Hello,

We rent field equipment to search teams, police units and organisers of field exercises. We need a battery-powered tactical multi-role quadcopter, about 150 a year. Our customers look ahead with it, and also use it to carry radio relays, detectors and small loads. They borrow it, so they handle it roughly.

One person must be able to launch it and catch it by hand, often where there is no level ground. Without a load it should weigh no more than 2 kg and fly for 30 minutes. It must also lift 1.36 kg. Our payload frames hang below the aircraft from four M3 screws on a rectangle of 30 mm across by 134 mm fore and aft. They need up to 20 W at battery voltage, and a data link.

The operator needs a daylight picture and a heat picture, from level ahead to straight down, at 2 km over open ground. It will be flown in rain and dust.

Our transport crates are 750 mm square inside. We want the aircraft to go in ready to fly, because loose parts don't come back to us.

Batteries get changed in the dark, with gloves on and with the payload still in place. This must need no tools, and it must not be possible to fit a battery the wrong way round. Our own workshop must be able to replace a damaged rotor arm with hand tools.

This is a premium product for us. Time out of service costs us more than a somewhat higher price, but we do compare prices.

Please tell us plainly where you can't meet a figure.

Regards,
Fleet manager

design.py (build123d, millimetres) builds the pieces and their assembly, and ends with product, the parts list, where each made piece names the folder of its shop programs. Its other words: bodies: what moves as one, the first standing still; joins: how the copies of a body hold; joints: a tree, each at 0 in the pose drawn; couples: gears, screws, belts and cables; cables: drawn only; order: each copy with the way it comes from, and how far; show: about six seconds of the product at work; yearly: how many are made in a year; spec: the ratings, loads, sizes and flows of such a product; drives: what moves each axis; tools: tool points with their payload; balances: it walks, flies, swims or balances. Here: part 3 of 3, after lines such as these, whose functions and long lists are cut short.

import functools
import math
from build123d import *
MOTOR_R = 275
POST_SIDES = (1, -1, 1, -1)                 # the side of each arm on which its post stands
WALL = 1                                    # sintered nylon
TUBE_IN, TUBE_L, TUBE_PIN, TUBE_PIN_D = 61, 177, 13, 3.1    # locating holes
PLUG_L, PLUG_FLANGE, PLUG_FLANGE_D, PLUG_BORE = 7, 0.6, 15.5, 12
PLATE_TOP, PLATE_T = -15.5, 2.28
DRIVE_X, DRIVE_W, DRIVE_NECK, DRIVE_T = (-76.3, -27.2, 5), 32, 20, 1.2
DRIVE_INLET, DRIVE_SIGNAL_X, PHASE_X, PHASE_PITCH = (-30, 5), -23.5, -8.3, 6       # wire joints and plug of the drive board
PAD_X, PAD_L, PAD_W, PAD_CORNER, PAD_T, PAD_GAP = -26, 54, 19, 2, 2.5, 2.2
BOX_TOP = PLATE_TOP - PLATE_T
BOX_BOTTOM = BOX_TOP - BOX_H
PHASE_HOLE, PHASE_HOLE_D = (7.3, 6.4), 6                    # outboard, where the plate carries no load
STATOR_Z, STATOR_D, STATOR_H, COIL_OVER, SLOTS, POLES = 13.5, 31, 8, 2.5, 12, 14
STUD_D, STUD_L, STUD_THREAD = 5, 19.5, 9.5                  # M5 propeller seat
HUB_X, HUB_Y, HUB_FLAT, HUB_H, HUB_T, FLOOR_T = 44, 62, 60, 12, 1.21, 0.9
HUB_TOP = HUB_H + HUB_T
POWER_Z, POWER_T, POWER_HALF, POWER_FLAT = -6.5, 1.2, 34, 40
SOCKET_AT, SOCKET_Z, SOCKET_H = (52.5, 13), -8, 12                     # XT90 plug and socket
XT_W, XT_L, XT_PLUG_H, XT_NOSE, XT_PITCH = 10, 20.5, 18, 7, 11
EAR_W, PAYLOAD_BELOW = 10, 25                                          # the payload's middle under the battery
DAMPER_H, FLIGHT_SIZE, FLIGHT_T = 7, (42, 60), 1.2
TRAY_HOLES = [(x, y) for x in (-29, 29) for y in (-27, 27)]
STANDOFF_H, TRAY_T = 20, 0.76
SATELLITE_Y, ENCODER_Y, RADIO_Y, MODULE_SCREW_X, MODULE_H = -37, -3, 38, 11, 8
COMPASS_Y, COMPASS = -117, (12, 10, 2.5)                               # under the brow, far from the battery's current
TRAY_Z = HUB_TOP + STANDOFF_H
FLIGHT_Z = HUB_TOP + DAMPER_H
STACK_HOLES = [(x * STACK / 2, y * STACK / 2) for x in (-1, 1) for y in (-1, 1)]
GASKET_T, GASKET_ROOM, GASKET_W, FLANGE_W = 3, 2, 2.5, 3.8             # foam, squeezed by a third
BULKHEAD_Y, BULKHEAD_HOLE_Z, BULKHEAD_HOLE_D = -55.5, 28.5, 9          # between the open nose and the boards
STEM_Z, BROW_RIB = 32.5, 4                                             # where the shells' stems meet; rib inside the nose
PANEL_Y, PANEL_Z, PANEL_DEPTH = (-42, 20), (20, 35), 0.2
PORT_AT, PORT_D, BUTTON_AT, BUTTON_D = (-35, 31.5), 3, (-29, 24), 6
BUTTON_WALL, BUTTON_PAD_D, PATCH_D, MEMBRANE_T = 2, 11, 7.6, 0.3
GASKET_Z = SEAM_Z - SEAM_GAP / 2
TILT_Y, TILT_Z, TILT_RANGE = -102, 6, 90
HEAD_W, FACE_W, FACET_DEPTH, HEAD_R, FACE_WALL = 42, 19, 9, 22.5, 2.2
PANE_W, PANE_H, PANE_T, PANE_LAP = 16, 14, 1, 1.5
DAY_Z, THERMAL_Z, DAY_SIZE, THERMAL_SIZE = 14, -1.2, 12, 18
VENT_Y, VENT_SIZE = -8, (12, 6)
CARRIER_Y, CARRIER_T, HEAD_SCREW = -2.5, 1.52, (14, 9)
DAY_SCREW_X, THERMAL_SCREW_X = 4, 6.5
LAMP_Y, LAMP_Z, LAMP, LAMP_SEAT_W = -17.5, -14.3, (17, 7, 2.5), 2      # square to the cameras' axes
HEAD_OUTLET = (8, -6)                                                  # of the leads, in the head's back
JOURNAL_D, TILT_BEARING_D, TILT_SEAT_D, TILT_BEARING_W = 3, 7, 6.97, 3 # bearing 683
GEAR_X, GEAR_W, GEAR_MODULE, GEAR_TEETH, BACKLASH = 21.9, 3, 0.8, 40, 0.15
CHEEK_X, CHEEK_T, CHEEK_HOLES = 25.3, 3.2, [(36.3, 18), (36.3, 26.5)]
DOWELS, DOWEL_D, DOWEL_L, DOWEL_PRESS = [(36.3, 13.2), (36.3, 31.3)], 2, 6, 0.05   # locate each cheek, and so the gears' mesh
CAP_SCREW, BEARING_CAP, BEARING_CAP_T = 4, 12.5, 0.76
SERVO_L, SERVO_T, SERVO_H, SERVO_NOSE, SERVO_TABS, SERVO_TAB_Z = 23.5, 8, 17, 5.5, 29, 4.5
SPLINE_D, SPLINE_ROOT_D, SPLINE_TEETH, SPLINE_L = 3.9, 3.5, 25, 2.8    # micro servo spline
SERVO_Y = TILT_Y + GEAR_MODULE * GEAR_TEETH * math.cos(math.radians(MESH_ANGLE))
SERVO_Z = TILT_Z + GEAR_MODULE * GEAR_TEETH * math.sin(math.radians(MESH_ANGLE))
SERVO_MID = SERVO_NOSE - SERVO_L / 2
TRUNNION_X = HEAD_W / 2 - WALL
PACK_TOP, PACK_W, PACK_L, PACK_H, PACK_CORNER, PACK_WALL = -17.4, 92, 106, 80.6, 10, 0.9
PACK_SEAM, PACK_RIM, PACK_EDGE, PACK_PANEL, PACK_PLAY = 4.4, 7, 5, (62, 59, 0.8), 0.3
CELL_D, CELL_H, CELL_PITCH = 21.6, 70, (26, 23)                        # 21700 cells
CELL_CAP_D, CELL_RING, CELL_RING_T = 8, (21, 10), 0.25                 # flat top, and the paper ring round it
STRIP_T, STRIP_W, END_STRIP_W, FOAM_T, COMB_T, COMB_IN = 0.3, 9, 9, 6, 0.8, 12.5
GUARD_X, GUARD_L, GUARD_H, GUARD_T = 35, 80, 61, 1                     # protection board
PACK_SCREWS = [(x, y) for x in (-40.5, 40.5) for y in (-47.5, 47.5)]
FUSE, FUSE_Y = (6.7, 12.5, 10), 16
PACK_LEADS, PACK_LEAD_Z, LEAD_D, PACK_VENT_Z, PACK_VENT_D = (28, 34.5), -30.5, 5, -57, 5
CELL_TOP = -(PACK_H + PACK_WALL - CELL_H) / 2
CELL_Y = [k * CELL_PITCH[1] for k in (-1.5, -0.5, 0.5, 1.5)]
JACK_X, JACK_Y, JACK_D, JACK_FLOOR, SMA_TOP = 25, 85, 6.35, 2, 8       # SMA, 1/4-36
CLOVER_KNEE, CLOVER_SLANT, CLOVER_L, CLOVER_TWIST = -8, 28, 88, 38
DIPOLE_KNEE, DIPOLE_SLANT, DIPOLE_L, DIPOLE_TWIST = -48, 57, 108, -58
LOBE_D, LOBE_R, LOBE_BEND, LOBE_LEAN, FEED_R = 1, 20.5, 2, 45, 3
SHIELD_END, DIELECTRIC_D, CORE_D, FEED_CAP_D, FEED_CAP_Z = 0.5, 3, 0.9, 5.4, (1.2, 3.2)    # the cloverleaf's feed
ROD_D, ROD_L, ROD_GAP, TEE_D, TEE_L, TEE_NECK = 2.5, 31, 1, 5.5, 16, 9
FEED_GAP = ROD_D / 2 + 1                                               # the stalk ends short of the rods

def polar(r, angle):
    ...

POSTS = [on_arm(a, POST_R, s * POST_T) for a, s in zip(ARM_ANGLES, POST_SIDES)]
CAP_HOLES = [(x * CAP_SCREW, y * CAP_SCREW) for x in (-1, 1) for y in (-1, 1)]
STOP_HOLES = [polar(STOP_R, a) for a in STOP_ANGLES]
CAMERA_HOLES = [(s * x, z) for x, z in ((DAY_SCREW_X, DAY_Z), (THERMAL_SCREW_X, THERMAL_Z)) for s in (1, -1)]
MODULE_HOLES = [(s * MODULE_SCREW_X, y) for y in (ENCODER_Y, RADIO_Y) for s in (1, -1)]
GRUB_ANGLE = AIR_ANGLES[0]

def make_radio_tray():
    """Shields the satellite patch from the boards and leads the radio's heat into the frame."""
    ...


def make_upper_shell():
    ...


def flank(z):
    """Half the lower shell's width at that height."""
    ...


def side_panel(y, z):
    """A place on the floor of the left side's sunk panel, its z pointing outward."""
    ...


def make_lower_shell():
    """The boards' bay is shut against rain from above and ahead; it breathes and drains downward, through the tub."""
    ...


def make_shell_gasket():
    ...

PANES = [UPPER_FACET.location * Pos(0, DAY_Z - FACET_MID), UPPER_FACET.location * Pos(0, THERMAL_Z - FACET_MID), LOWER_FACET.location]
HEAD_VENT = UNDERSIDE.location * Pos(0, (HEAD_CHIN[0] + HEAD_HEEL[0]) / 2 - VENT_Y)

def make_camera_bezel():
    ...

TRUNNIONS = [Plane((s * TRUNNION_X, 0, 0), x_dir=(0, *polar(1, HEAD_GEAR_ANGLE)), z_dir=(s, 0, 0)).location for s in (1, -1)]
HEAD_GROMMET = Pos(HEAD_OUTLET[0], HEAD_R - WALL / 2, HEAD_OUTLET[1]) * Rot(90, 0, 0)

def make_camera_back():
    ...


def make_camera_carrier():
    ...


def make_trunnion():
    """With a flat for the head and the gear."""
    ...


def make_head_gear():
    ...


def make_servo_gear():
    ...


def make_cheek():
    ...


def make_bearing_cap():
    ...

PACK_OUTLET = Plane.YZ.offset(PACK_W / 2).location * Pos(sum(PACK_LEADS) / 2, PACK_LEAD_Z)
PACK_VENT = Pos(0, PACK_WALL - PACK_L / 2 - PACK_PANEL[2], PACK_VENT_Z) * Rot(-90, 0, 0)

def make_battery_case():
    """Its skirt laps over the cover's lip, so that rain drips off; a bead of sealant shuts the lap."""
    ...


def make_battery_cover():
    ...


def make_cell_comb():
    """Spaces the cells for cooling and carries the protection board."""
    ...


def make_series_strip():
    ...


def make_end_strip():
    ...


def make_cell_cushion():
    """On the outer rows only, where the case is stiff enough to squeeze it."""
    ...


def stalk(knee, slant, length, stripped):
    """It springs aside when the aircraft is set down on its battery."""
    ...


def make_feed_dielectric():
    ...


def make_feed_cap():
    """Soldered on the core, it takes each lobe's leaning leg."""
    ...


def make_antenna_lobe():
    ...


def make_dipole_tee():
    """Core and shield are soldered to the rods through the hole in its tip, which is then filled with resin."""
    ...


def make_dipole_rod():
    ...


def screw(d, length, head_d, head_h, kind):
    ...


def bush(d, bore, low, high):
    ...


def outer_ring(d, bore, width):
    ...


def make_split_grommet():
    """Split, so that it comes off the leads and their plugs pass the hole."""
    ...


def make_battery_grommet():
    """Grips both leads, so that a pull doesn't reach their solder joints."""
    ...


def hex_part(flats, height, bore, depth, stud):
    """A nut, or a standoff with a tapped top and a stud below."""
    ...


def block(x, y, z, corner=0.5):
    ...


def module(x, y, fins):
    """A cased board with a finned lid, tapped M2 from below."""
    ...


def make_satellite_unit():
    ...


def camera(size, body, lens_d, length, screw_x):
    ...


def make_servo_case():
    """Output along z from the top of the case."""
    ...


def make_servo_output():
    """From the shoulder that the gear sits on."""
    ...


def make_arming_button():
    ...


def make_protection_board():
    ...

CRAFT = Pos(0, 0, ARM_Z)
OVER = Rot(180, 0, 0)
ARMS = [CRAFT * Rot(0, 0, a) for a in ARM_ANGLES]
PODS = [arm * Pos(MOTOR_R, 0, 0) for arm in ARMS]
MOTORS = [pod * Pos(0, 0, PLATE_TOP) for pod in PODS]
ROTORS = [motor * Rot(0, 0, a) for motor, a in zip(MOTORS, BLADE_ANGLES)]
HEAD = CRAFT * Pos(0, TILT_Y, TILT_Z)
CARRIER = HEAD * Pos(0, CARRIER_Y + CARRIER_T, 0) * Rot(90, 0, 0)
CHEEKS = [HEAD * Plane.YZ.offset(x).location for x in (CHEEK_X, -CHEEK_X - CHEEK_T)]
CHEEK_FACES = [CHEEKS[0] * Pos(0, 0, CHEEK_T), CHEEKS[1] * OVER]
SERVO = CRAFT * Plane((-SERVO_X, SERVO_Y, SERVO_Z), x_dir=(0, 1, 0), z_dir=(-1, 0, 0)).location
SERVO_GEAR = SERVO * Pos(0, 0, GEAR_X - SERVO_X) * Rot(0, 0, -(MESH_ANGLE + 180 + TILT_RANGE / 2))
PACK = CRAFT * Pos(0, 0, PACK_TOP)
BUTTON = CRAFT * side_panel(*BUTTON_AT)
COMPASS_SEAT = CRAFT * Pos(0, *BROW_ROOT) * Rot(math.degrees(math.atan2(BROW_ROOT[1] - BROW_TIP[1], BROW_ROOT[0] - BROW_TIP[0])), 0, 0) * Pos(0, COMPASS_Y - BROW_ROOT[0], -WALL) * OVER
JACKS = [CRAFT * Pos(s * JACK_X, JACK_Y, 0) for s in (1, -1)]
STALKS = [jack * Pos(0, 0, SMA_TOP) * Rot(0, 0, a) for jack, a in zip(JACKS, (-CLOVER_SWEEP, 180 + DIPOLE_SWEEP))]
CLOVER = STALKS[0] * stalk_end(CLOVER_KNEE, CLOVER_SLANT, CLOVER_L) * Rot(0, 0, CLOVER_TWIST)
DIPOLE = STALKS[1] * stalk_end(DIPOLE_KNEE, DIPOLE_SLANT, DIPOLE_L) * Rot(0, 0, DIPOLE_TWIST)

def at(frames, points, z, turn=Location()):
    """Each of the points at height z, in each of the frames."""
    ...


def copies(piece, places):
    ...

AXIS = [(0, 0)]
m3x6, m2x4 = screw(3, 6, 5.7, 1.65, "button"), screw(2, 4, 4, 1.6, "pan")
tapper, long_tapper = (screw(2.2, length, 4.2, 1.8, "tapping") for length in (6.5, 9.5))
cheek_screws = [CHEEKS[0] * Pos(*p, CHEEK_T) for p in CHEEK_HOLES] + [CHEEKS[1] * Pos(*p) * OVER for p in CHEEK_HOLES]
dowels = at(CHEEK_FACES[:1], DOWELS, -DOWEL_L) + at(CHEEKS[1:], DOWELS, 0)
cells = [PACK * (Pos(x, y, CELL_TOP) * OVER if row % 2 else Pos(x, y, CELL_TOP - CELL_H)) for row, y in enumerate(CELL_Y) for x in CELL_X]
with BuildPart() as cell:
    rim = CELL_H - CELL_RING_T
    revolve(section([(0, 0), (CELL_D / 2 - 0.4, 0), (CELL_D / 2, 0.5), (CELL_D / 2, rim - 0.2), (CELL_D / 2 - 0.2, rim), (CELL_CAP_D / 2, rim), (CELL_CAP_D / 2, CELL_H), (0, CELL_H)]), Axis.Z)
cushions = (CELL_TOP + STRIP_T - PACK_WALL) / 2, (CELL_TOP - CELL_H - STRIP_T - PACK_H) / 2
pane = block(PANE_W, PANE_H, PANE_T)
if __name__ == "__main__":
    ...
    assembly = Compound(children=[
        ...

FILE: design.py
        *copies(hex_part(5, STANDOFF_H, 3, 7, (3, 5)), at([CRAFT], TRAY_HOLES, HUB_TOP)),  # Standoff
        CRAFT * Pos(0, 0, TRAY_Z) * make_radio_tray(),  # Radio tray-1
        *copies(m3x6, at([CRAFT], STACK_HOLES, FLIGHT_Z + FLIGHT_T) + at([CRAFT], TRAY_HOLES, TRAY_Z + TRAY_T)),  # Stack screw
        CRAFT * Pos(0, SATELLITE_Y, TRAY_Z + TRAY_T) * make_satellite_unit(),  # Satellite receiver-1
        CRAFT * Pos(0, ENCODER_Y, TRAY_Z + TRAY_T) * module(30, 30, 7),  # Video encoder-1
        CRAFT * Pos(0, RADIO_Y, TRAY_Z + TRAY_T) * module(32, 40, 7),  # Radio-1
        *copies(m2x4, at([CRAFT], MODULE_HOLES, TRAY_Z, OVER)),  # Module screw
        CRAFT * make_lower_shell(),  # Lower shell-1
        CRAFT * Pos(0, 0, GASKET_Z + (GASKET_ROOM - GASKET_T) / 2) * make_shell_gasket(),  # Shell gasket-1
        CRAFT * make_upper_shell(),  # Upper shell-1
        COMPASS_SEAT * block(*COMPASS),  # Compass-1
        *copies(bush(4, 3, -4, 0), at([CRAFT], POSTS, STEM_Z, OVER)),  # Shell insert
        *copies(screw(3, 50, 5.5, 3, "cap"), at([CRAFT], POSTS, -HUB_TOP, OVER)),  # Post screw
        *copies(make_split_grommet(), [CRAFT * Pos(0, BULKHEAD_Y, BULKHEAD_HOLE_Z) * Rot(90, 0, 0), HEAD * HEAD_GROMMET]),  # Split grommet
        *copies(bush(PATCH_D, 0, 0, MEMBRANE_T), [CRAFT * side_panel(*PORT_AT) * Pos(0, 0, PANEL_DEPTH - WALL) * OVER, PACK * PACK_VENT]),  # Vent patch
        BUTTON * make_arming_button(),  # Arming button-1
        BUTTON * Pos(0, 0, -BUTTON_WALL) * OVER * hex_part(8, 1.5, BUTTON_D, 1.5, None),  # Button nut-1
        HEAD * make_camera_bezel(),  # Camera bezel-1
        HEAD * make_camera_back(),  # Camera back-1
        *copies(long_tapper, at([CARRIER], [(s * HEAD_SCREW[0], HEAD_SCREW[1]) for s in (1, -1)], -1.5, OVER)),  # Head screw
        CARRIER * make_camera_carrier(),  # Camera carrier-1
        CARRIER * Pos(0, DAY_Z, CARRIER_T) * camera(DAY_SIZE, 14, 9, 24, DAY_SCREW_X),  # Day camera-1
        CARRIER * Pos(0, THERMAL_Z, CARRIER_T) * camera(THERMAL_SIZE, 11, 12, 23, THERMAL_SCREW_X),  # Thermal camera-1
        *copies(m2x4, at([CARRIER], CAMERA_HOLES, 0, OVER)),  # Camera screw
        *copies(pane, [HEAD * place * Pos(0, 0, -PANE_T) for place in PANES[0::2]]),  # Glass window
        HEAD * PANES[1] * Pos(0, 0, -PANE_T) * pane,  # Germanium window-1
        HEAD * Pos(0, LAMP_Y, LAMP_Z) * Rot(-90, 0, 0) * block(*LAMP),  # Infrared lamp-1
        HEAD * HEAD_VENT * block(*VENT_SIZE, MEMBRANE_T),  # Vent membrane-1
        *copies(make_trunnion(), [HEAD * place for place in TRUNNIONS]),  # Trunnion
        HEAD * TRUNNIONS[1] * Pos(0, 0, GEAR_X - TRUNNION_X) * make_head_gear(),  # Head gear-1
        *copies(make_cheek(), CHEEKS),  # Cheek
        *copies(outer_ring(TILT_BEARING_D, 4.4, TILT_BEARING_W), at(CHEEK_FACES, AXIS, -TILT_BEARING_W)),  # Tilt bearing outer ring
        *copies(bush(4.3, JOURNAL_D, 0, TILT_BEARING_W), at(CHEEK_FACES, AXIS, -TILT_BEARING_W)),  # Tilt bearing inner ring
        *copies(make_bearing_cap(), CHEEK_FACES),  # Bearing cap
        *copies(screw(1.6, 4, 3, 1.6, "cap"), at(CHEEK_FACES, CAP_HOLES, BEARING_CAP_T)),  # Bearing cap screw
        *copies(bush(2, 0, 0, 6), at(CHEEKS[1:], STOP_HOLES, 0)),  # Stop pin
        *copies(screw(2, 6, 4, 1.6, "pan"), cheek_screws),  # Cheek screw
        *copies(bush(3, 2, -3, 0), [place * Pos(0, 0, -CHEEK_T) for place in cheek_screws]),  # Cheek insert
        *copies(bush(DOWEL_D, 0, 0, DOWEL_L), dowels),  # Cheek dowel
        SERVO * make_servo_case(),  # Tilt servo case-1
        SERVO_GEAR * make_servo_output(),  # Tilt servo output-1
        *copies(tapper, at([SERVO], [(SERVO_MID + s * SERVO_TABS / 2, 0) for s in (1, -1)], 1 - SERVO_TAB_Z)),  # Servo screw
        SERVO_GEAR * make_servo_gear(),  # Servo gear-1
        SERVO_GEAR * Pos(0, 0, GEAR_W) * bush(5, 2.2, 0, 0.3),  # Gear washer-1
        SERVO_GEAR * Pos(0, 0, GEAR_W + 0.3) * m2x4,  # Gear screw-1
        PACK * make_battery_case(),  # Battery case-1
        PACK * Pos(0, 0, -PACK_H) * make_battery_cover(),  # Battery cover-1
        *copies(long_tapper, at([PACK], PACK_SCREWS, PACK_RIM - PACK_H - WALL, OVER)),  # Battery screw
        *copies(cell.part, cells),  # Battery cell
        *copies(bush(*CELL_RING, CELL_H - CELL_RING_T, CELL_H), cells),  # Cell ring
        *copies(make_cell_comb(), [PACK * Pos(0, 0, z) for z in (CELL_TOP - CELL_H + COMB_IN, CELL_TOP - COMB_IN - COMB_T)]),  # Cell comb
        PACK * Pos(GUARD_X, 0, CELL_TOP - CELL_H / 2) * make_protection_board(),  # Battery protection board-1
        PACK * Pos(GUARD_X + GUARD_T + FUSE[0] / 2, FUSE_Y, PACK_LEAD_Z - FUSE[2] / 2) * block(*FUSE),  # Battery fuse-1
        PACK * PACK_OUTLET * make_battery_grommet(),  # Battery grommet-1
        *copies(make_series_strip(), at([PACK], [(0, -CELL_PITCH[1]), (0, CELL_PITCH[1])], CELL_TOP - CELL_H, OVER) + at([PACK], AXIS, CELL_TOP)),  # Series strip
        *copies(make_end_strip(), at([PACK], [(0, CELL_Y[0]), (0, CELL_Y[-1])], CELL_TOP)),  # End strip
        *copies(make_cell_cushion(), [PACK * Pos(0, y, z - FOAM_T / 2) for z in cushions for y in (CELL_Y[0], CELL_Y[-1])]),  # Cell cushion
        *copies(hex_part(8, 3, 0, 0, (JACK_D, 12)), at(JACKS, AXIS, HUB_TOP + JACK_FLOOR)),  # Antenna jack
        *copies(hex_part(8, 2, JACK_D, 2, None), at(JACKS, AXIS, HUB_TOP - 2)),  # Jack nut
        STALKS[0] * stalk(CLOVER_KNEE, CLOVER_SLANT, CLOVER_L + SHIELD_END, True),  # Cloverleaf stalk-1
        CLOVER * make_feed_dielectric(),  # Cloverleaf dielectric-1
        CLOVER * bush(CORE_D, 0, SHIELD_END - 2, FEED_CAP_Z[1] + 0.3),  # Cloverleaf core-1
        CLOVER * make_feed_cap(),  # Feed cap-1
        *copies(make_antenna_lobe(), [CLOVER * Rot(0, 0, 120 * k) * Rot(LOBE_LEAN, 0, 0) for k in range(3)]),  # Antenna lobe
        STALKS[1] * stalk(DIPOLE_KNEE, DIPOLE_SLANT, DIPOLE_L - FEED_GAP, False),  # Dipole stalk-1
        DIPOLE * make_dipole_tee(),  # Dipole tee-1
        *copies(make_dipole_rod(), [DIPOLE * Pos(s * ROD_GAP, 0) * Rot(0, 90 * s, 0) for s in (1, -1)]),  # Dipole rod
    ])


# ======== The product
def named(piece, first, last=None):
    return [f"{piece}-{k}" for k in range(first, (last or first) + 1)]


def share(piece, unit, count=1):
    """The copies of a piece that belong to one of the four arms."""
    return named(piece, unit * count + 1, (unit + 1) * count)


def spot(frame, x=0, y=0, z=0):
    return [round(v, 2) for v in (frame * Pos(x, y, z)).position]


def way(frame, x=0, y=0, z=0):
    return [round(v, 4) for v in (frame * Pos(x, y, z)).position - frame.position]


def put(pieces, side=None, travel=None):
    step = {"put": [pieces] if isinstance(pieces, str) else pieces}
    return step if side is None else {**step, "from": side, "travel": travel}


def made(name, material, finish):
    return {name: {"folder": name.lower().replace(" ", "_"), "material": material, "finish": finish}}


def bought(name, finish, material, grams, threads=()):
    return {"bought": name, "finish": finish, "material": material, "grams": grams, **({"threads": list(threads)} if threads else {})}


def thread(male, d, pitch, z0, z1, x=0, y=0):
    return {"male": male, "d": d, "pitch": pitch, "from": [x, y, z0], "to": [x, y, z1]}


def cable(d, colour, frame, points, body="frame"):
    """Each point is (x, y, z) or (x, y, z, direction)."""
    return {"d": d, "finish": colour + " plastic", "through": [[body, spot(frame, *p[:3]), *([way(frame, *p[3])] if len(p) > 3 else [])] for p in points]}


ABOVE, BELOW, LEFT, RIGHT, AHEAD, ASTERN = [0, 0, 1], [0, 0, -1], [1, 0, 0], [-1, 0, 0], [0, -1, 0], [0, 1, 0]
ROTOR_NAMES = ("front right rotor", "front left rotor", "rear left rotor", "rear right rotor")
PROPELLERS = ("Anticlockwise propeller-1", "Clockwise propeller-1", "Anticlockwise propeller-2", "Clockwise propeller-2")
AL, SILVER, BLACK, WHITE, STAINLESS = "aluminium 6061-T6", "aluminium", "#17181c paint", "#f1f1ee paint", "stainless steel"

BOARD_TOP, POWER_TOP, FLIGHT_TOP, MODULE_MID = BOX_BOTTOM + PAD_GAP + DRIVE_T, POWER_Z + POWER_T, FLIGHT_Z + FLIGHT_T, TRAY_Z + TRAY_T + MODULE_H / 2
POWER_INLET, ARM_OUTLET_R, ARM_SIGNAL = (29.8, 4.4), 28.2, (28, 14)                   # of the power board
POWER_PLUGS = {"link": (-29.5, 0), "payload": (0, 29.6), "radio": (0, 22)}
FLIGHT_PLUGS = {"link": (-17.6, 0), "button": (17.6, -6), "encoder": (17.6, 4.5), "payload": (7, 26.6), "radio": (-7, 26.6), "satellite": (7, -26.6), "servo": (-7, -26.6),
                "lamp": (17.6, -23.3)}


def rotor_parts(k):
    single = ("Motor magnet rotor", "Motor can", "Can ring", "Motor bell", "Motor shaft", "Shaft sleeve", "Circlip", "Grub screw", "Propeller adapter", "Propeller washer", "Propeller nut")
    return [c for piece in single for c in share(piece, k)] + share("Adapter screw", k, 3) + share("Motor bearing inner ring", k, 2) + [PROPELLERS[k]]


def arm_joins(k):
    one = lambda piece: share(piece, k)[0]
    pairs = [("Motor stator", "Motor base", "glue"), ("Motor magnet rotor", "Motor can", "glue"), ("Motor can", "Motor bell", "glue"), ("Can ring", "Motor can", "glue"),
             ("Motor shaft", "Motor bell", "press"), ("Root collar", "Arm tube", "clamp"), ("Pod cap", "Arm tube", "clamp"), ("Pod saddle", "Arm tube", "glue"),
             ("Pod gasket", "Motor plate", "glue"), ("Cover film", "Pod cover", "glue"), ("Lead grommet", "Motor base", "press"), ("Collar insert", "Root collar", "press")]
    return ([[one(a), one(b), how] for a, b, how in pairs] + [[c, one("Motor base"), "press"] for c in share("Motor bearing outer ring", k, 2)]
            + [[c, one("Motor shaft"), "press"] for c in share("Motor bearing inner ring", k, 2)]
            + [[c, one("Pod box"), "press"] for c in share("Pod insert", k, 4)] + [[c, one("Arm tube"), "glue"] for c in share("Tube plug", k, 2)])


def arm_steps(k):
    one = lambda piece: share(piece, k)[0]
    bearing = lambda n: [f"Motor bearing {ring} ring-{2 * k + n}" for ring in ("outer", "inner")]
    plugs = share("Tube plug", k, 2)
    return [
        {"group": f"spindle {k + 1}", "steps": [put(one("Motor shaft")), put(bearing(1), BELOW, 30)]},
        {"group": f"bell {k + 1}", "steps": [put(one("Motor bell")), put(one("Motor can"), BELOW, 50), put(one("Motor magnet rotor"), BELOW, 40), put(one("Can ring"), BELOW, 20)]},
        # No press force passes through balls: a tube drives the spindle by its outer ring; a flat punch drives both rings of the lower bearing,
        # with the tower and the shaft's upper end on a stepped anvil; and the bell goes on with the shaft's lower end on the anvil.
        {"group": f"motor {k + 1}", "steps": [
            put(one("Motor base")), put(f"@spindle {k + 1}", BELOW, 50), put(one("Bearing spacer"), BELOW, 30), put(bearing(2), BELOW, 10), put(one("Circlip"), way(ROTORS[k], -1), 30),
            put(one("Motor stator"), ABOVE, 40), put(one("Shaft sleeve"), ABOVE, 30), put(f"@bell {k + 1}", ABOVE, 45),
            put(one("Grub screw"), way(ROTORS[k], *polar(1, GRUB_ANGLE)), 20), put(one("Propeller adapter"), ABOVE, 20), put(share("Adapter screw", k, 3), ABOVE, 30)]},
        {"group": f"tray {k + 1}", "steps": [put(one("Pod box")), put(share("Pod insert", k, 4), ABOVE, 10), put(one("Motor drive board"), BELOW, 20)]},
        {"group": f"tube {k + 1}", "steps": [put(one("Arm tube")), put(plugs[0], way(ARMS[k], -1), 15), put(plugs[1], way(ARMS[k], 1), 15)]},
        {"group": f"lid {k + 1}", "steps": [put(one("Pod cover")), put(one("Cover film"), ABOVE, 10), put(one("Thermal pad"), ABOVE, 10)]},
        # The board comes with its supply and signal leads on. The phase leads reach it with the open tray held 20 below the plate; then the tray closes up,
        # and the other leads go through the tube before the cap goes on.
        {"group": f"arm {k + 1}", "steps": [
            put(one("Motor plate")), put(f"@motor {k + 1}", ABOVE, 15), put(share("Motor screw", k, 4), BELOW, 15), put(one("Lead grommet"), BELOW, 10),
            put(one("Pod saddle"), ABOVE, 30), put(share("Pod seat screw", k, 2), BELOW, 15), put(one("Pod gasket"), ABOVE, 30), put(f"@tray {k + 1}", BELOW, 20),
            put(f"@tube {k + 1}", ABOVE, 30), put(one("Pod cap"), ABOVE, 90), put(share("Pod clamp screw", k, 4), ABOVE, 90),
            put(f"@lid {k + 1}", BELOW, 10), put(share("Pod cover screw", k, 6) + share("Pod tie screw", k, 2), BELOW, 20)]},
        put(f"@arm {k + 1}", way(ARMS[k], 1), 40)]


def cheek_steps(n, side):
    return {"group": f"cheek {n}", "steps": [
        put(f"Cheek-{n}"), put([f"Tilt bearing outer ring-{n}", f"Tilt bearing inner ring-{n}"], side, 10), *([put(named("Stop pin", 1, 2), LEFT, 10)] if n == 2 else []),
        put(share("Cheek dowel", n - 1, 2), side, 10), put(f"Bearing cap-{n}", side, 10), put(named("Bearing cap screw", 4 * n - 3, 4 * n), side, 10)]}


def arm_cables(k):
    out, down, end = (1, 0, 0), (0, 0, -1), TUBE_IN + TUBE_L + PLUG_FLANGE
    inlet, signal = MOTOR_R + DRIVE_INLET[0], MOTOR_R + DRIVE_SIGNAL_X
    power = [cable(2.2, colour, ARMS[k], [(ARM_OUTLET_R, -s * 2.5, POWER_TOP + 2.6, out), (POWER_FLAT + 10, -s * 2.5, POWER_TOP + 2.6, out), (HUB_FLAT, -s * 2.5, -1, out), (HUB_FLAT + 80, 0, -s * 2.5 - 1, out), (end - 1, s * 2.5, 0, out),
                                         (inlet, s * 3.2, -8, down), (inlet, s * 4, BOX_TOP, down), (inlet, s * DRIVE_INLET[1], BOARD_TOP, down)])
             for s, colour in ((1, "red"), (-1, "black"))]
    link = cable(1.6, "white", ARMS[k], [(ARM_SIGNAL[0], POST_SIDES[k] * ARM_SIGNAL[1], POWER_TOP + 4, (0, 0, 1)), (POWER_FLAT, POST_SIDES[k] * 6, 6, (1, -POST_SIDES[k] * 0.6, 0)),
                                        (HUB_FLAT, 0, 3, out), (end, 0, 3, out),
                                        (signal - 4.5, 0, -6, down), (signal - 4, 0, BOX_TOP + 1, (0.3, 0, -1)), (signal - 0.7, 0, BOARD_TOP + 3, (0.3, 0, -1))])
    phases = []
    for angle, y, bow in ((120, PHASE_PITCH, 6.5), (240, 0, 1.5), (0, -PHASE_PITCH, -3)):
        x0, y0 = (a + b for a, b in zip(PHASE_HOLE, polar(1.28, angle)))
        phases.append(cable(2.2, "black", PODS[k], [(x0, y0, PLATE_TOP + STATOR_Z - COIL_OVER + 0.5, down), (x0, y0, BOX_TOP + 1, down),
                                                    (0, bow, BOX_TOP - 4.2, (-1, (y - y0) / 16, 0)), (PHASE_X, y, BOARD_TOP, (-0.6, 0, -1))]))
    return power + [link] + phases


def power_plug(name):
    return (*POWER_PLUGS[name], POWER_TOP + 4, ABOVE)


def flight_plug(name, heading):
    return (*FLIGHT_PLUGS[name], FLIGHT_TOP + 2, heading)


def head_lead(d, colour, start, apart, end):
    """From a camera or the lamp through the grommet in the head's back, in a slack loop to the bulkhead, and on to its plug."""
    (dx, dz), (x, z) = apart, HEAD_OUTLET
    inner = cable(d, colour, HEAD, [*start, (x + dx, HEAD_R - 4, z + dz, ASTERN), (x + dx, HEAD_R + 2, z + dz, ASTERN)], "head")
    loop = cable(d, colour, CRAFT * Pos(dx, 0, dz), [(4, -HUB_Y - 5, BULKHEAD_HOLE_Z + 1, (-0.6, 1, 0)), (0, BULKHEAD_Y, BULKHEAD_HOLE_Z + 1, ASTERN)])
    return {**inner, "through": inner["through"] + loop["through"] + cable(d, colour, CRAFT, end)["through"]}


def to_encoder(x):
    return [(-10, -47 - x, 29.5, (-1, 0.5, 0)), (-20 - x, -39, 34, (-0.1, 1, 1)), (-18 - x, -27, 42, (0.3, 1, 0)), (-8 - x, ENCODER_Y - 15, MODULE_MID, ASTERN)]


def to_lamp_plug(y):
    return [(12, -46 - y, 28, (1, 0.6, -0.1)), (27 + y, -36, 24, (0.3, 1, -0.2)), (FLIGHT_PLUGS["lamp"][0] + 3, FLIGHT_PLUGS["lamp"][1] + y, FLIGHT_TOP + 2, RIGHT)]


def battery_lead(colour, y, pin, reach):
    plug, low = (SOCKET_AT[0], SOCKET_AT[1] + pin), PACK_TOP + PACK_LEAD_Z
    return cable(LEAD_D, colour, CRAFT, [(GUARD_X + GUARD_T, y, low, (1, 0, 0)), (PACK_W / 2 + 2, y, low, (1, 0, 0)), (reach - 10, y, low + 0.5, (1, 0, -0.1)), (reach, y - 6, low - 8, (0, -0.8, -1)),
                                        (reach - 12, plug[1] + 4, low - 15, (-1, -0.4, 0)), (plug[0], plug[1], low + 2, (0, 0, 1)), (*plug, SOCKET_Z - XT_PLUG_H, (0, 0, 1))])


# Rails. VBAT: the 4S2P pack, 14.4 V and 90 A, through its 100 A protection board, a 125 A fuse, 10 AWG leads and the 90 A XT90 plug (the isolator) to the power board's shunt.
#   It gives 15 A in hover, 37 A with the full payload and 84 A at full throttle on a full pack; the flight board reads the shunt and the voltage, and holds the sum to 90 A.
#   VBAT feeds the four drive boards (XT30, 1 mm2 leads, 23 A each at peak torque), the radio by a 1 A fuse, and the payload socket by a 2 A fuse of its own.
#   5 V, 3 A: the power board's step-down converter behind a 2 A fuse, for the flight board, the tilt servo, the encoder, the cameras and the lamp. 3.3 V, 0.3 A: the flight board's regulator.
# Each motor: three phase leads from its drive board, which takes its set point over the white three-core lead by way of the power board, and stops when that falls silent.
# Tilt servo with its potentiometer: three-core lead from the flight board. Each camera: one lead with its supply and video to the encoder.
# Infrared lamp: a pair to its plug on the flight board, whose transistor keeps it off until the operator asks for it.
# There is no stop button: the operator disarms the drives by radio, the flight board stops them at a called catch, and the plug cuts their supply.
# Satellite receiver and compass share a plug on the flight board, which corrects the heading for the measured current; radio, payload data and arming button have their own.
# On the flight board no lead fits a socket of another pin-out: JST GH with 2 ways (button), 3 (servo), 4 (encoder), 5 (radio, payload), 6 (satellite) and 12 (link), JST SH for the lamp.
# Two coaxial leads run from the radio to the jacks.
CABLES = [c for k in range(4) for c in arm_cables(k)] + [
    battery_lead("red", PACK_LEADS[0], -XT_PITCH / 2, 80), battery_lead("black", PACK_LEADS[1], XT_PITCH / 2, 76),
    *[cable(3.6, colour, CRAFT, [(SOCKET_AT[0] - 2, SOCKET_AT[1] + s * XT_PITCH / 2, SOCKET_Z + SOCKET_H + 3, RIGHT), (HUB_X - 3, SOCKET_AT[1] + s * XT_PITCH / 2 - 1, 7, (-1, -0.2, 0)),
                                 (POWER_INLET[0], s * POWER_INLET[1], POWER_TOP, (-0.3, -0.3, -1))]) for s, colour in ((-1, "red"), (1, "black"))],
    cable(2.5, "white", CRAFT, [power_plug("link"), (-31, 0, 12, ABOVE), flight_plug("link", LEFT)]),
    cable(2, "red", CRAFT, [power_plug("payload"), (0, 38, 6, ASTERN), (0, HUB_Y - 8, 0, ASTERN)]),
    cable(2, "red", CRAFT, [power_plug("radio"), (-6, 31, 8, (-0.6, 1, 0.1)), (-16, 43, 13, (-0.3, 0.3, 1)), (-22, 44, 30, ABOVE), (-16, 44, MODULE_MID, LEFT)]),
    cable(1.6, "white", CRAFT, [flight_plug("payload", ASTERN), (7, 40, 13, BELOW), (2.5, HUB_Y - 8, 1, ASTERN)]),
    cable(1.6, "white", CRAFT, [flight_plug("radio", ASTERN), (-20, 38, 28, (-0.6, 0, 1)), (-22, 38, 35, ABOVE), (-16, 38, MODULE_MID + 1, LEFT)]),
    cable(1.6, "white", CRAFT, [flight_plug("satellite", AHEAD), (19, -39, 28, (0.5, 0, 1)), (19, -39, 32, ABOVE), (13, -39, MODULE_MID - 1, RIGHT)]),
    *[cable(1, colour, CRAFT * Pos(dx, 0), [flight_plug("servo", AHEAD), (0, BULKHEAD_Y + 5, BULKHEAD_HOLE_Z - 1.3, AHEAD), (0, BULKHEAD_Y - 3, BULKHEAD_HOLE_Z - 1.3, AHEAD),
                                           (-7, -77, SERVO_Z - 1, AHEAD), (-7, SERVO_Y + SERVO_NOSE, SERVO_Z - 1, AHEAD)])
      for dx, colour in ((-1.1, "orange"), (0, "red"), (1.1, "brown"))],
    cable(1.2, "white", CRAFT, [flight_plug("satellite", AHEAD), (1.7, BULKHEAD_Y + 4, BULKHEAD_HOLE_Z, AHEAD), (1.7, -HUB_Y, BULKHEAD_HOLE_Z, AHEAD), (16, -74, 35, (0.4, -1, 0.6)),
                                (17, -92, 48, (-0.1, -1, 0.3)), (3, COMPASS_Y + COMPASS[1] / 2, 53, (-0.4, -1, -0.1))]),
    cable(1.4, "white", CRAFT, [flight_plug("button", LEFT), (30, -20, BUTTON_AT[1], AHEAD), (flank(BUTTON_AT[1]) - 6, *BUTTON_AT, LEFT)]),
    cable(1.6, "white", CRAFT, [flight_plug("encoder", LEFT), (28, 3, 31, ABOVE), (15, 0, MODULE_MID, RIGHT)]),
    cable(1.6, "grey", CRAFT, [(0, ENCODER_Y + 15, MODULE_MID, ASTERN), (0, RADIO_Y - 20, MODULE_MID, ASTERN)]),
    *[cable(1.8, "brown", CRAFT, [(s * 10, RADIO_Y + 20, MODULE_MID, ASTERN), (s * 22, 78, 33, (s * 0.4, 1, -1)), (s * JACK_X, JACK_Y, HUB_TOP + JACK_FLOOR + 3, BELOW)]) for s in (1, -1)],
    *[head_lead(1, "grey", [(x, CARRIER_Y, z, ASTERN)], (dx, -0.4), to_encoder(k)) for k, (x, z, dx) in enumerate(((-2, 9, -0.55), (2, 5.5, 0.55)))],
    *[head_lead(0.8, colour, [(4 + 2 * dx, LAMP_Y + LAMP[2], LAMP_Z, ASTERN), (5 + 2 * dx, 0, LAMP_Z, ASTERN)], (dx, 0.6), to_lamp_plug(dx)) for dx, colour in ((-0.5, "red"), (0.5, "black"))],
    cable(0.6, "white", DIPOLE, [(0, 0, -FEED_GAP), (ROD_GAP, 0, -0.6)]), cable(0.6, "grey", DIPOLE, [(-1.25, 0, -FEED_GAP), (-1.25, 0, -ROD_D / 2)])]     # core and shield

MOTOR_KIT = "frameless brushless outrunner motor 3108, 880 rpm/V, 14.4 V 250 W, 12 slots and 14 magnets N42SH on a steel ring, sensorless"
SERVO_NAME = "micro servo 8 mm, 5 V, 0.15 N m, with potentiometer"
CLOVER_LEAD = "50 ohm coaxial whip in a springy nylon sleeve, 100 long, with SMA plug and a stripped, ferruled end"
CLOVER_PARTS = ["Cloverleaf stalk-1", "Cloverleaf dielectric-1", "Cloverleaf core-1"]
CLINCHED = (("Lower hub plate-1", named("Clinch nut", 1, 8)), ("Upper hub plate-1", named("Clinch nut", 9, 16)))
STRIP_ROWS = {"Series strip-1": (0, 1), "Series strip-2": (2, 3), "Series strip-3": (1, 2), "End strip-1": (0,), "End strip-2": (3,)}
# Black-oxide A2 stainless. Every machine screw without a lock nut takes thread lock.
FASTENERS = {
    "Pinch screw": "ISO7380 M2.5x30", "Pinch nut": "ISO10511 M2.5", "Locating screw": "ISO7380 M3x8", "Post screw": "ISO4762 M3x50", "Rail screw": "ISO10642 M3x8",
    "Stack screw": "ISO7380 M3x6", "Motor screw": "ISO7380 M3x6", "Pod clamp screw": "ISO7380 M2.5x16", "Pod tie screw": "ISO7045 M2x16", "Cheek dowel": "ISO2338 2x6",
    "Adapter screw": "ISO4762 M2x16", "Grub screw": "ISO4026 M2.5x3",
    "Circlip": "DIN6799 3.2", "Propeller washer": "ISO7089 M5", "Gear washer": "ISO7089 M2", "Cheek screw": "ISO7045 M2x6", "Bearing cap screw": "ISO4762 M1.6x4",
    **dict.fromkeys(("Module screw", "Camera screw", "Gear screw"), "ISO7045 M2x4"),
    **dict.fromkeys(("Tub screw", "Power board screw", "Pod cover screw", "Servo screw"), "TAPPING 2.2x6.5"),
    **dict.fromkeys(("Pod seat screw", "Power socket screw", "Payload socket screw", "Head screw", "Battery screw"), "TAPPING 2.2x9.5")}
WINDOWS = ["Glass window-1", "Glass window-2", "Germanium window-1"]

product = {
    "name": "Tactical multi-role quadcopter",
    "yearly": 150,
    "pieces": {
        **made("Lower hub plate", AL, BLACK), **made("Upper hub plate", AL, BLACK), **made("Lower body", "PA12", "black plastic"),
        **made("Root collar", "PA12", "black plastic"), **made("Limiter", AL, SILVER), **made("Arm tube", "aluminium 7075-T6", "#2b2c33 paint"), **made("Tube plug", "PA6", "black plastic"),
        **made("Motor plate", AL, SILVER), **made("Pod saddle", "PA12", "black plastic"), **made("Pod cap", "PA12", "#3a3d48 paint"),
        **made("Pod box", "PA12", "black plastic"), **made("Pod cover", AL, SILVER), **made("Thermal pad", "silicone", "grey rubber"), **made("Pod gasket", "foam", "black rubber"),
        **made("Motor drive board", "FR4", "green plastic"), **made("Power board", "FR4", "green plastic"), **made("Flight board", "FR4", "green plastic"),
        **made("Motor base", AL, SILVER), **made("Bearing spacer", AL, SILVER), **made("Motor can", "mild steel S235", BLACK), **made("Can ring", AL, SILVER),
        **made("Motor bell", AL, SILVER), **made("Motor shaft", "stainless steel 303", STAINLESS), **made("Shaft sleeve", AL, SILVER), **made("Propeller adapter", AL, SILVER),
        **made("Anticlockwise propeller", "PA6-GF30", "#ece8e0 plastic"), **made("Clockwise propeller", "PA6-GF30", "#ece8e0 plastic"),
        **made("Battery rail", "PA12", "black plastic"), **made("Rail pad", "foam", "dark grey rubber"), **made("Radio tray", AL, SILVER),
        **made("Lower shell", "PA12", WHITE), **made("Upper shell", "PA12", WHITE), **made("Shell gasket", "foam", "black rubber"),
        **made("Camera bezel", "PA12", "#d4d4d0 paint"), **made("Camera back", "PA12", "#2a2c38 plastic"), **made("Camera carrier", AL, SILVER),
        **made("Trunnion", AL, SILVER), **made("Head gear", "acetal (POM)", "black plastic"), **made("Servo gear", "acetal (POM)", "black plastic"),
        **made("Cheek", "acetal (POM)", "black plastic"), **made("Bearing cap", AL, BLACK),
        **made("Battery case", "PA12", "#0c0c10 paint"), **made("Battery cover", "PA12", "#0c0c10 paint"), **made("Cell comb", "ABS", "black plastic"),
        **made("Series strip", "copper", "copper"), **made("End strip", "copper", "copper"), **made("Cell cushion", "foam", "dark grey rubber"),
        **made("Antenna lobe", "phosphor bronze", "bronze"), **made("Feed cap", "brass C360", "brass"), **made("Dipole tee", "PA12", "black plastic"), **made("Dipole rod", "brass C260", "nickel"),
        **{piece: {"bought": size, "material": "stainless steel 304", "finish": "blackened steel"} for piece, size in FASTENERS.items()},
        **{piece: {"bought": size} for piece, size in {
            "Clinch nut": "CLINCH M3", "Pod insert": "INSERT M2.5x4", "Shell insert": "INSERT M3x4", "Cheek insert": "INSERT M2x3", "Collar insert": "INSERT M3x3",
            "Motor bearing outer ring": "BEARING 684", "Motor bearing inner ring": "BEARING 684", "Tilt bearing outer ring": "BEARING 683", "Tilt bearing inner ring": "BEARING 683"}.items()},
        "Motor stator": bought(MOTOR_KIT, "copper", "copper", 27), "Motor magnet rotor": bought(MOTOR_KIT, "nickel", "steel", 10),
        "Lead grommet": bought("silicone sleeve grommet for a 6 mm hole", "black rubber", "silicone", 0.1),
        "Split grommet": bought("split silicone grommet for a 9 mm hole", "black rubber", "silicone", 0.25),
        "Battery grommet": bought("silicone strain-relief grommet for two 5 mm leads", "black rubber", "silicone", 0.2),
        "Cover film": bought("adhesive polyimide tape 20 x 0.13, 32 long", "#b8741a plastic", "PET", 0.12),
        "Cell ring": bought("adhesive fish-paper ring for 21700 cells, 21 x 10 x 0.25", "#6f8f78 plastic", "card", 0.08),
        "Vent patch": bought("adhesive vent membrane, 7.6 mm round", "black plastic", "PET", 0.02),
        "Stop pin": bought("grooved pin DIN 1473 2 x 6", STAINLESS, "stainless steel", 0.15),
        "Propeller nut": bought("aluminium dome lock nut M5 with nylon insert", SILVER, "aluminium", 0.9, [thread(False, STUD_D, 0.8, 0, 8.3)]),
        "Battery cell": bought("lithium-ion cell 21700, flat top, 3.6 V 5 Ah, 45 A, 10 milliohm", "#3f8f5a plastic", "steel", 70),
        "Battery protection board": bought("4S 100 A protection and balancing board with thermistor", "green plastic", "FR4", 15),
        "Battery fuse": bought("surface-mount high-current fuse 125 A 75 V", "black plastic", "ceramic", 1.3),
        "Power socket": bought("XT90 panel socket with two ears, 90 A", "#c9c9d2 plastic", "PA6", 6.5), "Power plug": bought("XT90 plug with shroud, 90 A", "#d0202a plastic", "PA6", 7),
        "Payload socket": bought("sealed 8-way flange socket, power and data", "black plastic", "PA6", 3),
        "Damper": bought("silicone vibration damper M3, stud and nut", "blue rubber", "silicone", 0.6, [thread(True, 3, 0.5, 0, -4), thread(False, 3, 0.5, DAMPER_H, DAMPER_H - 5.5)]),
        "Standoff": bought("aluminium hexagon standoff M3 x 20, stud and nut", SILVER, "aluminium", 1.1, [thread(True, 3, 0.5, 0, -5), thread(False, 3, 0.5, STANDOFF_H, STANDOFF_H - 7)]),
        "Satellite receiver": bought("GNSS receiver with ceramic patch, 5 V 0.2 W", "#d8c8a8 plastic", "ceramic", 8),
        "Compass": bought("potted three-axis compass module, I2C, 5 V 0.01 W", "black plastic", "FR4", 0.5),
        "Video encoder": bought("two-channel video encoder with heat sink, 5 V 2 W", "dark grey paint", "aluminium", 10, [thread(False, 2, 0.4, 0, 4.5, s * MODULE_SCREW_X) for s in (1, -1)]),
        "Radio": bought("encrypted digital radio with heat sink and two antenna ports, 14.4 V 4 W", "dark grey paint", "aluminium", 16, [thread(False, 2, 0.4, 0, 4.5, s * MODULE_SCREW_X) for s in (1, -1)]),
        "Arming button": bought("sealed push button 6 mm, 5 V", "#d8d8dc plastic", "PA6", 0.6, [thread(True, BUTTON_D, 0.75, 0, -6)]),
        "Button nut": bought("panel nut M6 x 0.75, 8 across flats", "brass", "brass", 0.35, [thread(False, BUTTON_D, 0.75, 0, 1.5)]),
        "Day camera": bought("day and night camera module 1080p with lens and 850 nm pass filter, 5 V 0.6 W", "black plastic", "aluminium", 3.5, [thread(False, 2, 0.4, 0, 4, s * DAY_SCREW_X) for s in (1, -1)]),
        "Thermal camera": bought("thermal camera core 320 x 256 with lens, 5 V 0.5 W", "black plastic", "aluminium", 9, [thread(False, 2, 0.4, 0, 4, s * THERMAL_SCREW_X) for s in (1, -1)]),
        "Glass window": bought("coated glass window 16 x 14 x 1", "#39413a plastic", "glass", 0.55), "Germanium window": bought("germanium window 16 x 14 x 1", "#2c302a plastic", "glass", 1.2),
        "Infrared lamp": bought("infrared LED module 850 nm, 5 V 0.3 W", "#8a7a66 plastic", "FR4", 0.5), "Vent membrane": bought("adhesive vent membrane 12 x 6", "black plastic", "PET", 0.03),
        "Tilt servo case": bought(SERVO_NAME, "dark grey paint", "aluminium", 7.5),
        "Tilt servo output": bought(SERVO_NAME, "steel", "steel", 0.5, [thread(False, 2, 0.4, SPLINE_L, SPLINE_L - 5)]),
        "Antenna jack": bought("SMA bulkhead jack 1/4-36, 50 ohm", "brass", "brass", 2.5, [thread(True, JACK_D, 0.706, 0, -12)]),
        "Jack nut": bought("SMA bulkhead nut 1/4-36", "brass", "brass", 0.4, [thread(False, JACK_D, 0.706, 0, 2)]),
        "Cloverleaf stalk": bought(CLOVER_LEAD, "#e6e0d2 paint", "copper", 6, [thread(False, JACK_D, 0.706, 0, -5)]),
        "Cloverleaf dielectric": bought(CLOVER_LEAD, "white plastic", "PTFE", 0.05), "Cloverleaf core": bought(CLOVER_LEAD, "copper", "copper", 0.03),
        "Dipole stalk": bought("50 ohm coaxial whip in a springy nylon sleeve, 160 long, with SMA plug", "#e6e0d2 paint", "copper", 7, [thread(False, JACK_D, 0.706, 0, -5)])},
    "bodies": {
        "frame": ["Lower body-1"],
        **{name: rotor_parts(k) for k, name in enumerate(ROTOR_NAMES)},
        "head": ["Camera bezel-1", "Camera back-1", "Camera carrier-1", "Day camera-1", "Thermal camera-1", "Infrared lamp-1", "Vent membrane-1", "Head gear-1", "Split grommet-2", *WINDOWS,
                 *named("Head screw", 1, 2), *named("Camera screw", 1, 4), *named("Trunnion", 1, 2), *named("Tilt bearing inner ring", 1, 2)],
        "servo": ["Tilt servo output-1", "Servo gear-1", "Gear washer-1", "Gear screw-1"]},
    "joins": [
        *[join for k in range(4) for join in arm_joins(k)],
        *[[nut, plate, "press"] for plate, nuts in CLINCHED for nut in nuts],
        *[[c, "Upper shell-1", "press"] for c in named("Shell insert", 1, 4)], *[[c, "Lower body-1", "press"] for c in named("Cheek insert", 1, 4)],
        *[[c, "Camera bezel-1", "glue"] for c in WINDOWS + ["Infrared lamp-1", "Vent membrane-1"]], *[[c, "Camera back-1", "glue"] for c in named("Trunnion", 1, 2)],
        *[[f"Tilt bearing outer ring-{n}", f"Cheek-{n}", "press"] for n in (1, 2)], *[[c, "Cheek-2", "press"] for c in named("Stop pin", 1, 2)],
        ["Head gear-1", "Trunnion-2", "press"], ["Split grommet-2", "Camera back-1", "press"], *[[c, f"Cheek-{k + 1}", "press"] for k in range(2) for c in share("Cheek dowel", k, 2)],
        ["Camera bezel-1", "Camera back-1", "glue"],        # a bead of peelable silicone that only seals the seam
        ["Satellite receiver-1", "Radio tray-1", "glue"], ["Compass-1", "Upper shell-1", "glue"],     # foam tape
        ["Vent patch-1", "Lower shell-1", "glue"], ["Vent patch-2", "Battery case-1", "glue"],
        ["Split grommet-1", "Lower shell-1", "press"], ["Battery grommet-1", "Battery case-1", "press"],
        ["Power plug-1", "Power socket-1", "press"],        # held by its sprung contacts, and pulled by hand
        ["Battery case-1", "Battery rail-1", "snap"],       # hangs in the dovetail, and slides off to the right when the latch is lifted
        *[[c, "Battery rail-1", "glue"] for c in named("Rail pad", 1, 2)],
        ["Battery cover-1", "Battery case-1", "glue"],      # a bead of peelable silicone that only seals the lap
        *[list(pair) + ["glue"] for pair in zip(named("Cell ring", 1, 8), named("Battery cell", 1, 8))],
        *[[cell, comb, "glue"] for cell in named("Battery cell", 1, 8) for comb in named("Cell comb", 1, 2)],
        *[[name, cell, "weld"] for name, rows in STRIP_ROWS.items() for row in rows for cell in share("Battery cell", row, 2)],     # laser spot welds
        *[[name, "Battery protection board-1", "solder"] for name in [*STRIP_ROWS, "Battery fuse-1"]],
        *[[c, "Battery case-1", "glue"] for c in named("Cell cushion", 1, 2)], *[[c, "Battery cover-1", "glue"] for c in named("Cell cushion", 3, 4)],
        *[[c, end, "solder"] for c in named("Antenna lobe", 1, 3) for end in ("Cloverleaf stalk-1", "Feed cap-1")], ["Feed cap-1", "Cloverleaf core-1", "solder"],
        *[[c, "Dipole tee-1", "glue"] for c in ["Dipole stalk-1", *named("Dipole rod", 1, 2)]]],
    "joints": [
        *[{"name": name, "type": "hinge", "on": "frame", "moves": name, "at": spot(MOTORS[k]), "axis": ABOVE} for k, name in enumerate(ROTOR_NAMES)],
        {"name": "tilt", "type": "hinge", "on": "frame", "moves": "head", "at": spot(HEAD), "axis": LEFT, "range": [0, TILT_RANGE]},
        {"name": "tilt servo", "type": "hinge", "on": "frame", "moves": "servo", "at": spot(SERVO), "axis": LEFT}],
    "couples": [{"follows": "tilt servo", "drive": "tilt", "ratio": -1, "between": ["Servo gear-1", "Head gear-1"]}],
    "drives": [
        # A rotor takes 0.06 N m in hover, 0.105 with the full payload, and 0.19 for 13.4 N of thrust at 10,000 rpm. The four lift 63 N on a full pack and 50 N at 14.4 V.
        *[{"joint": name, "by": share("Motor stator", k) + share("Motor magnet rotor", k), "rated": 0.12, "peak": 0.24, "speed": 60000} for k, name in enumerate(ROTOR_NAMES)],
        {"joint": "tilt", "by": ["Tilt servo case-1", "Tilt servo output-1"], "rated": 0.05, "peak": 0.14, "speed": 120}],
    "tools": [{"on": "Lower hub plate-1", "at": spot(PACK, 0, 0, -PACK_H - PAYLOAD_BELOW), "payload_kg": 1.36}],       # it hangs on four straight M3 standoffs from the hard points
    "balances": True,       # it flies, and is launched and caught by hand; set down, its antennas spring aside and it rests on the battery
    "cables": CABLES,
    # Each lead is threaded, and plugged or soldered, before the cover over it goes on
    "order": [
        put("Lower hub plate-1"), put(CLINCHED[0][1], ABOVE, 10),
        {"group": "tub", "steps": [
            put("Lower body-1"), put(named("Cheek insert", 1, 2), LEFT, 10), put(named("Cheek insert", 3, 4), RIGHT, 10),
            put("Power board-1", ABOVE, 40), put(named("Power board screw", 1, 4), ABOVE, 30), put("Power socket-1", BELOW, 25), put(named("Power socket screw", 1, 2), BELOW, 20),
            put("Payload socket-1", ASTERN, 20), put(named("Payload socket screw", 1, 2), ASTERN, 15)]},
        put("@tub", ABOVE, 20), put(named("Tub screw", 1, 4), BELOW, 15), put(named("Root collar", 1, 4), ABOVE, 40), put(named("Collar insert", 1, 4), ABOVE, 10),
        put(named("Limiter", 1, 8), ABOVE, 30), put(named("Pinch screw", 1, 8), BELOW, 40),
        *[step for k in range(4) for step in arm_steps(k)],     # their leads are plugged in the open tub
        {"group": "deck", "steps": [put("Upper hub plate-1"), put(CLINCHED[1][1], BELOW, 10)]},
        put("@deck", ABOVE, 50), put(named("Pinch nut", 1, 8), ABOVE, 15),
        put(named("Locating screw", 1, 4), ABOVE, 15), put(named("Tub screw", 5, 6), ABOVE, 15),
        put("Battery rail-1", BELOW, 15), put(named("Rail screw", 1, 4), BELOW, 15), put(named("Rail pad", 1, 2), BELOW, 10),
        put(["Tilt servo case-1", "Tilt servo output-1"], RIGHT, 30), put(named("Servo screw", 1, 2), RIGHT, 15),
        cheek_steps(1, LEFT), put("@cheek 1", LEFT, 8), put(named("Cheek screw", 1, 2), LEFT, 10),
        {"group": "cameras", "steps": [put("Camera carrier-1"), put("Day camera-1", AHEAD, 30), put("Thermal camera-1", AHEAD, 30), put(named("Camera screw", 1, 4), ASTERN, 10)]},
        {"group": "back", "steps": [
            put("Camera back-1"), put("Trunnion-1", RIGHT, 12), put("Trunnion-2", LEFT, 12), put("Head gear-1", RIGHT, 10),
            put("Split grommet-2", ASTERN, 10)]},
        {"group": "head", "steps": [
            put("Camera bezel-1"), put([WINDOWS[0], WINDOWS[2]], way(PANES[0], z=1), 10), put(WINDOWS[1], way(PANES[2], z=1), 10), put("Vent membrane-1", way(HEAD_VENT, z=1), 10),
            put("Infrared lamp-1", ASTERN, 50), put("@cameras", ASTERN, 60), put("@back", ASTERN, 50), put(named("Head screw", 1, 2), ASTERN, 35)]},
        {"put": ["@head"], "path": [[-4, 0, 0], [0, -60, 0]]},
        put("Servo gear-1", RIGHT, 10), put("Gear washer-1", RIGHT, 10), put("Gear screw-1", RIGHT, 10),
        cheek_steps(2, RIGHT), put("@cheek 2", RIGHT, 8), put(named("Cheek screw", 3, 4), RIGHT, 10),
        put(named("Damper", 1, 4), ABOVE, 40), put("Flight board-1", ABOVE, 40), put(named("Stack screw", 1, 4), ABOVE, 30), put(named("Standoff", 1, 4), ABOVE, 40),
        {"group": "radio deck", "steps": [put("Radio tray-1"), put(["Satellite receiver-1", "Video encoder-1", "Radio-1"], ABOVE, 10), put(named("Module screw", 1, 4), BELOW, 10)]},
        put("@radio deck", ABOVE, 20), put(named("Stack screw", 5, 8), ABOVE, 20),
        {"group": "hull", "steps": [
            put("Lower shell-1"), put(named("Antenna jack", 1, 2), ABOVE, 40), put(named("Jack nut", 1, 2), BELOW, 15),
            put("Vent patch-1", way(BUTTON, z=-1), 15), put("Arming button-1", way(BUTTON, z=1), 15), put("Button nut-1", way(BUTTON, z=-1), 15)]},
        put("@hull", ABOVE, 60), put("Split grommet-1", ASTERN, 15), put("Shell gasket-1", ABOVE, 30),
        {"group": "canopy", "steps": [put("Upper shell-1"), put(named("Shell insert", 1, 4), BELOW, 10), put("Compass-1", BELOW, 25)]},
        put("@canopy", ABOVE, 30), put(named("Post screw", 1, 4), BELOW, 65),
        {"group": "cloverleaf", "steps": [
            put(CLOVER_PARTS), put("Feed cap-1", way(CLOVER, z=1), 10),
            *[put(f"Antenna lobe-{k + 1}", way(CLOVER * Rot(0, 0, 120 * k) * Rot(LOBE_LEAN, 0, 0), 0.7071, 0.7071), 20) for k in range(3)]]},
        {"group": "dipole", "steps": [put("Dipole stalk-1"), put("Dipole tee-1", way(DIPOLE, z=1), 15), put("Dipole rod-1", way(DIPOLE, 1), 15), put("Dipole rod-2", way(DIPOLE, -1), 15)]},
        put("@cloverleaf", BELOW, 20), put("@dipole", BELOW, 20),
        put(list(PROPELLERS), ABOVE, 30), put(named("Propeller washer", 1, 4), ABOVE, 15), put(named("Propeller nut", 1, 4), ABOVE, 15),
        {"group": "guard", "steps": [put("Battery protection board-1"), put("Battery fuse-1", LEFT, 15)]},
        {"group": "cells", "steps": [
            put("Cell comb-1"), put(named("Battery cell", 1, 8), ABOVE, 20), put("@guard", ABOVE, 20), put("Cell comb-2", ABOVE, 20),
            *[put(share("Cell ring", row, 2), BELOW if row % 2 else ABOVE, 5) for row in range(4)],
            put(named("Series strip", 1, 2), BELOW, 15), put(["Series strip-3", *named("End strip", 1, 2)], ABOVE, 15)]},
        {"group": "pack floor", "steps": [put("Battery cover-1"), put(named("Cell cushion", 3, 4), ABOVE, 15)]},
        {"group": "battery", "steps": [
            put("Battery case-1"), put(named("Cell cushion", 1, 2), BELOW, 85), put("Vent patch-2", ASTERN, 15), put("Battery grommet-1", LEFT, 10),
            put("@cells", BELOW, 80), put("@pack floor", BELOW, 15), put(named("Battery screw", 1, 4), BELOW, 15)]},
        put("@battery", RIGHT, 110), put("Power plug-1", BELOW, 15)],
    "show": [
        {"move": {name: (-1) ** k * 720 for k, name in enumerate(ROTOR_NAMES)}, "seconds": 1.5},
        {"move": {**{name: (-1) ** k * 2520 for k, name in enumerate(ROTOR_NAMES)}, "tilt": TILT_RANGE}, "seconds": 2.5, "steady": True},
        {"move": {**{name: (-1) ** k * 3960 for k, name in enumerate(ROTOR_NAMES)}, "tilt": 0}, "seconds": 2, "steady": True}],
    "spec": {"grams": 1720, "volts": 14.4, "watts": 221, "run_hours": 0.5, "use": "outdoor"},
}
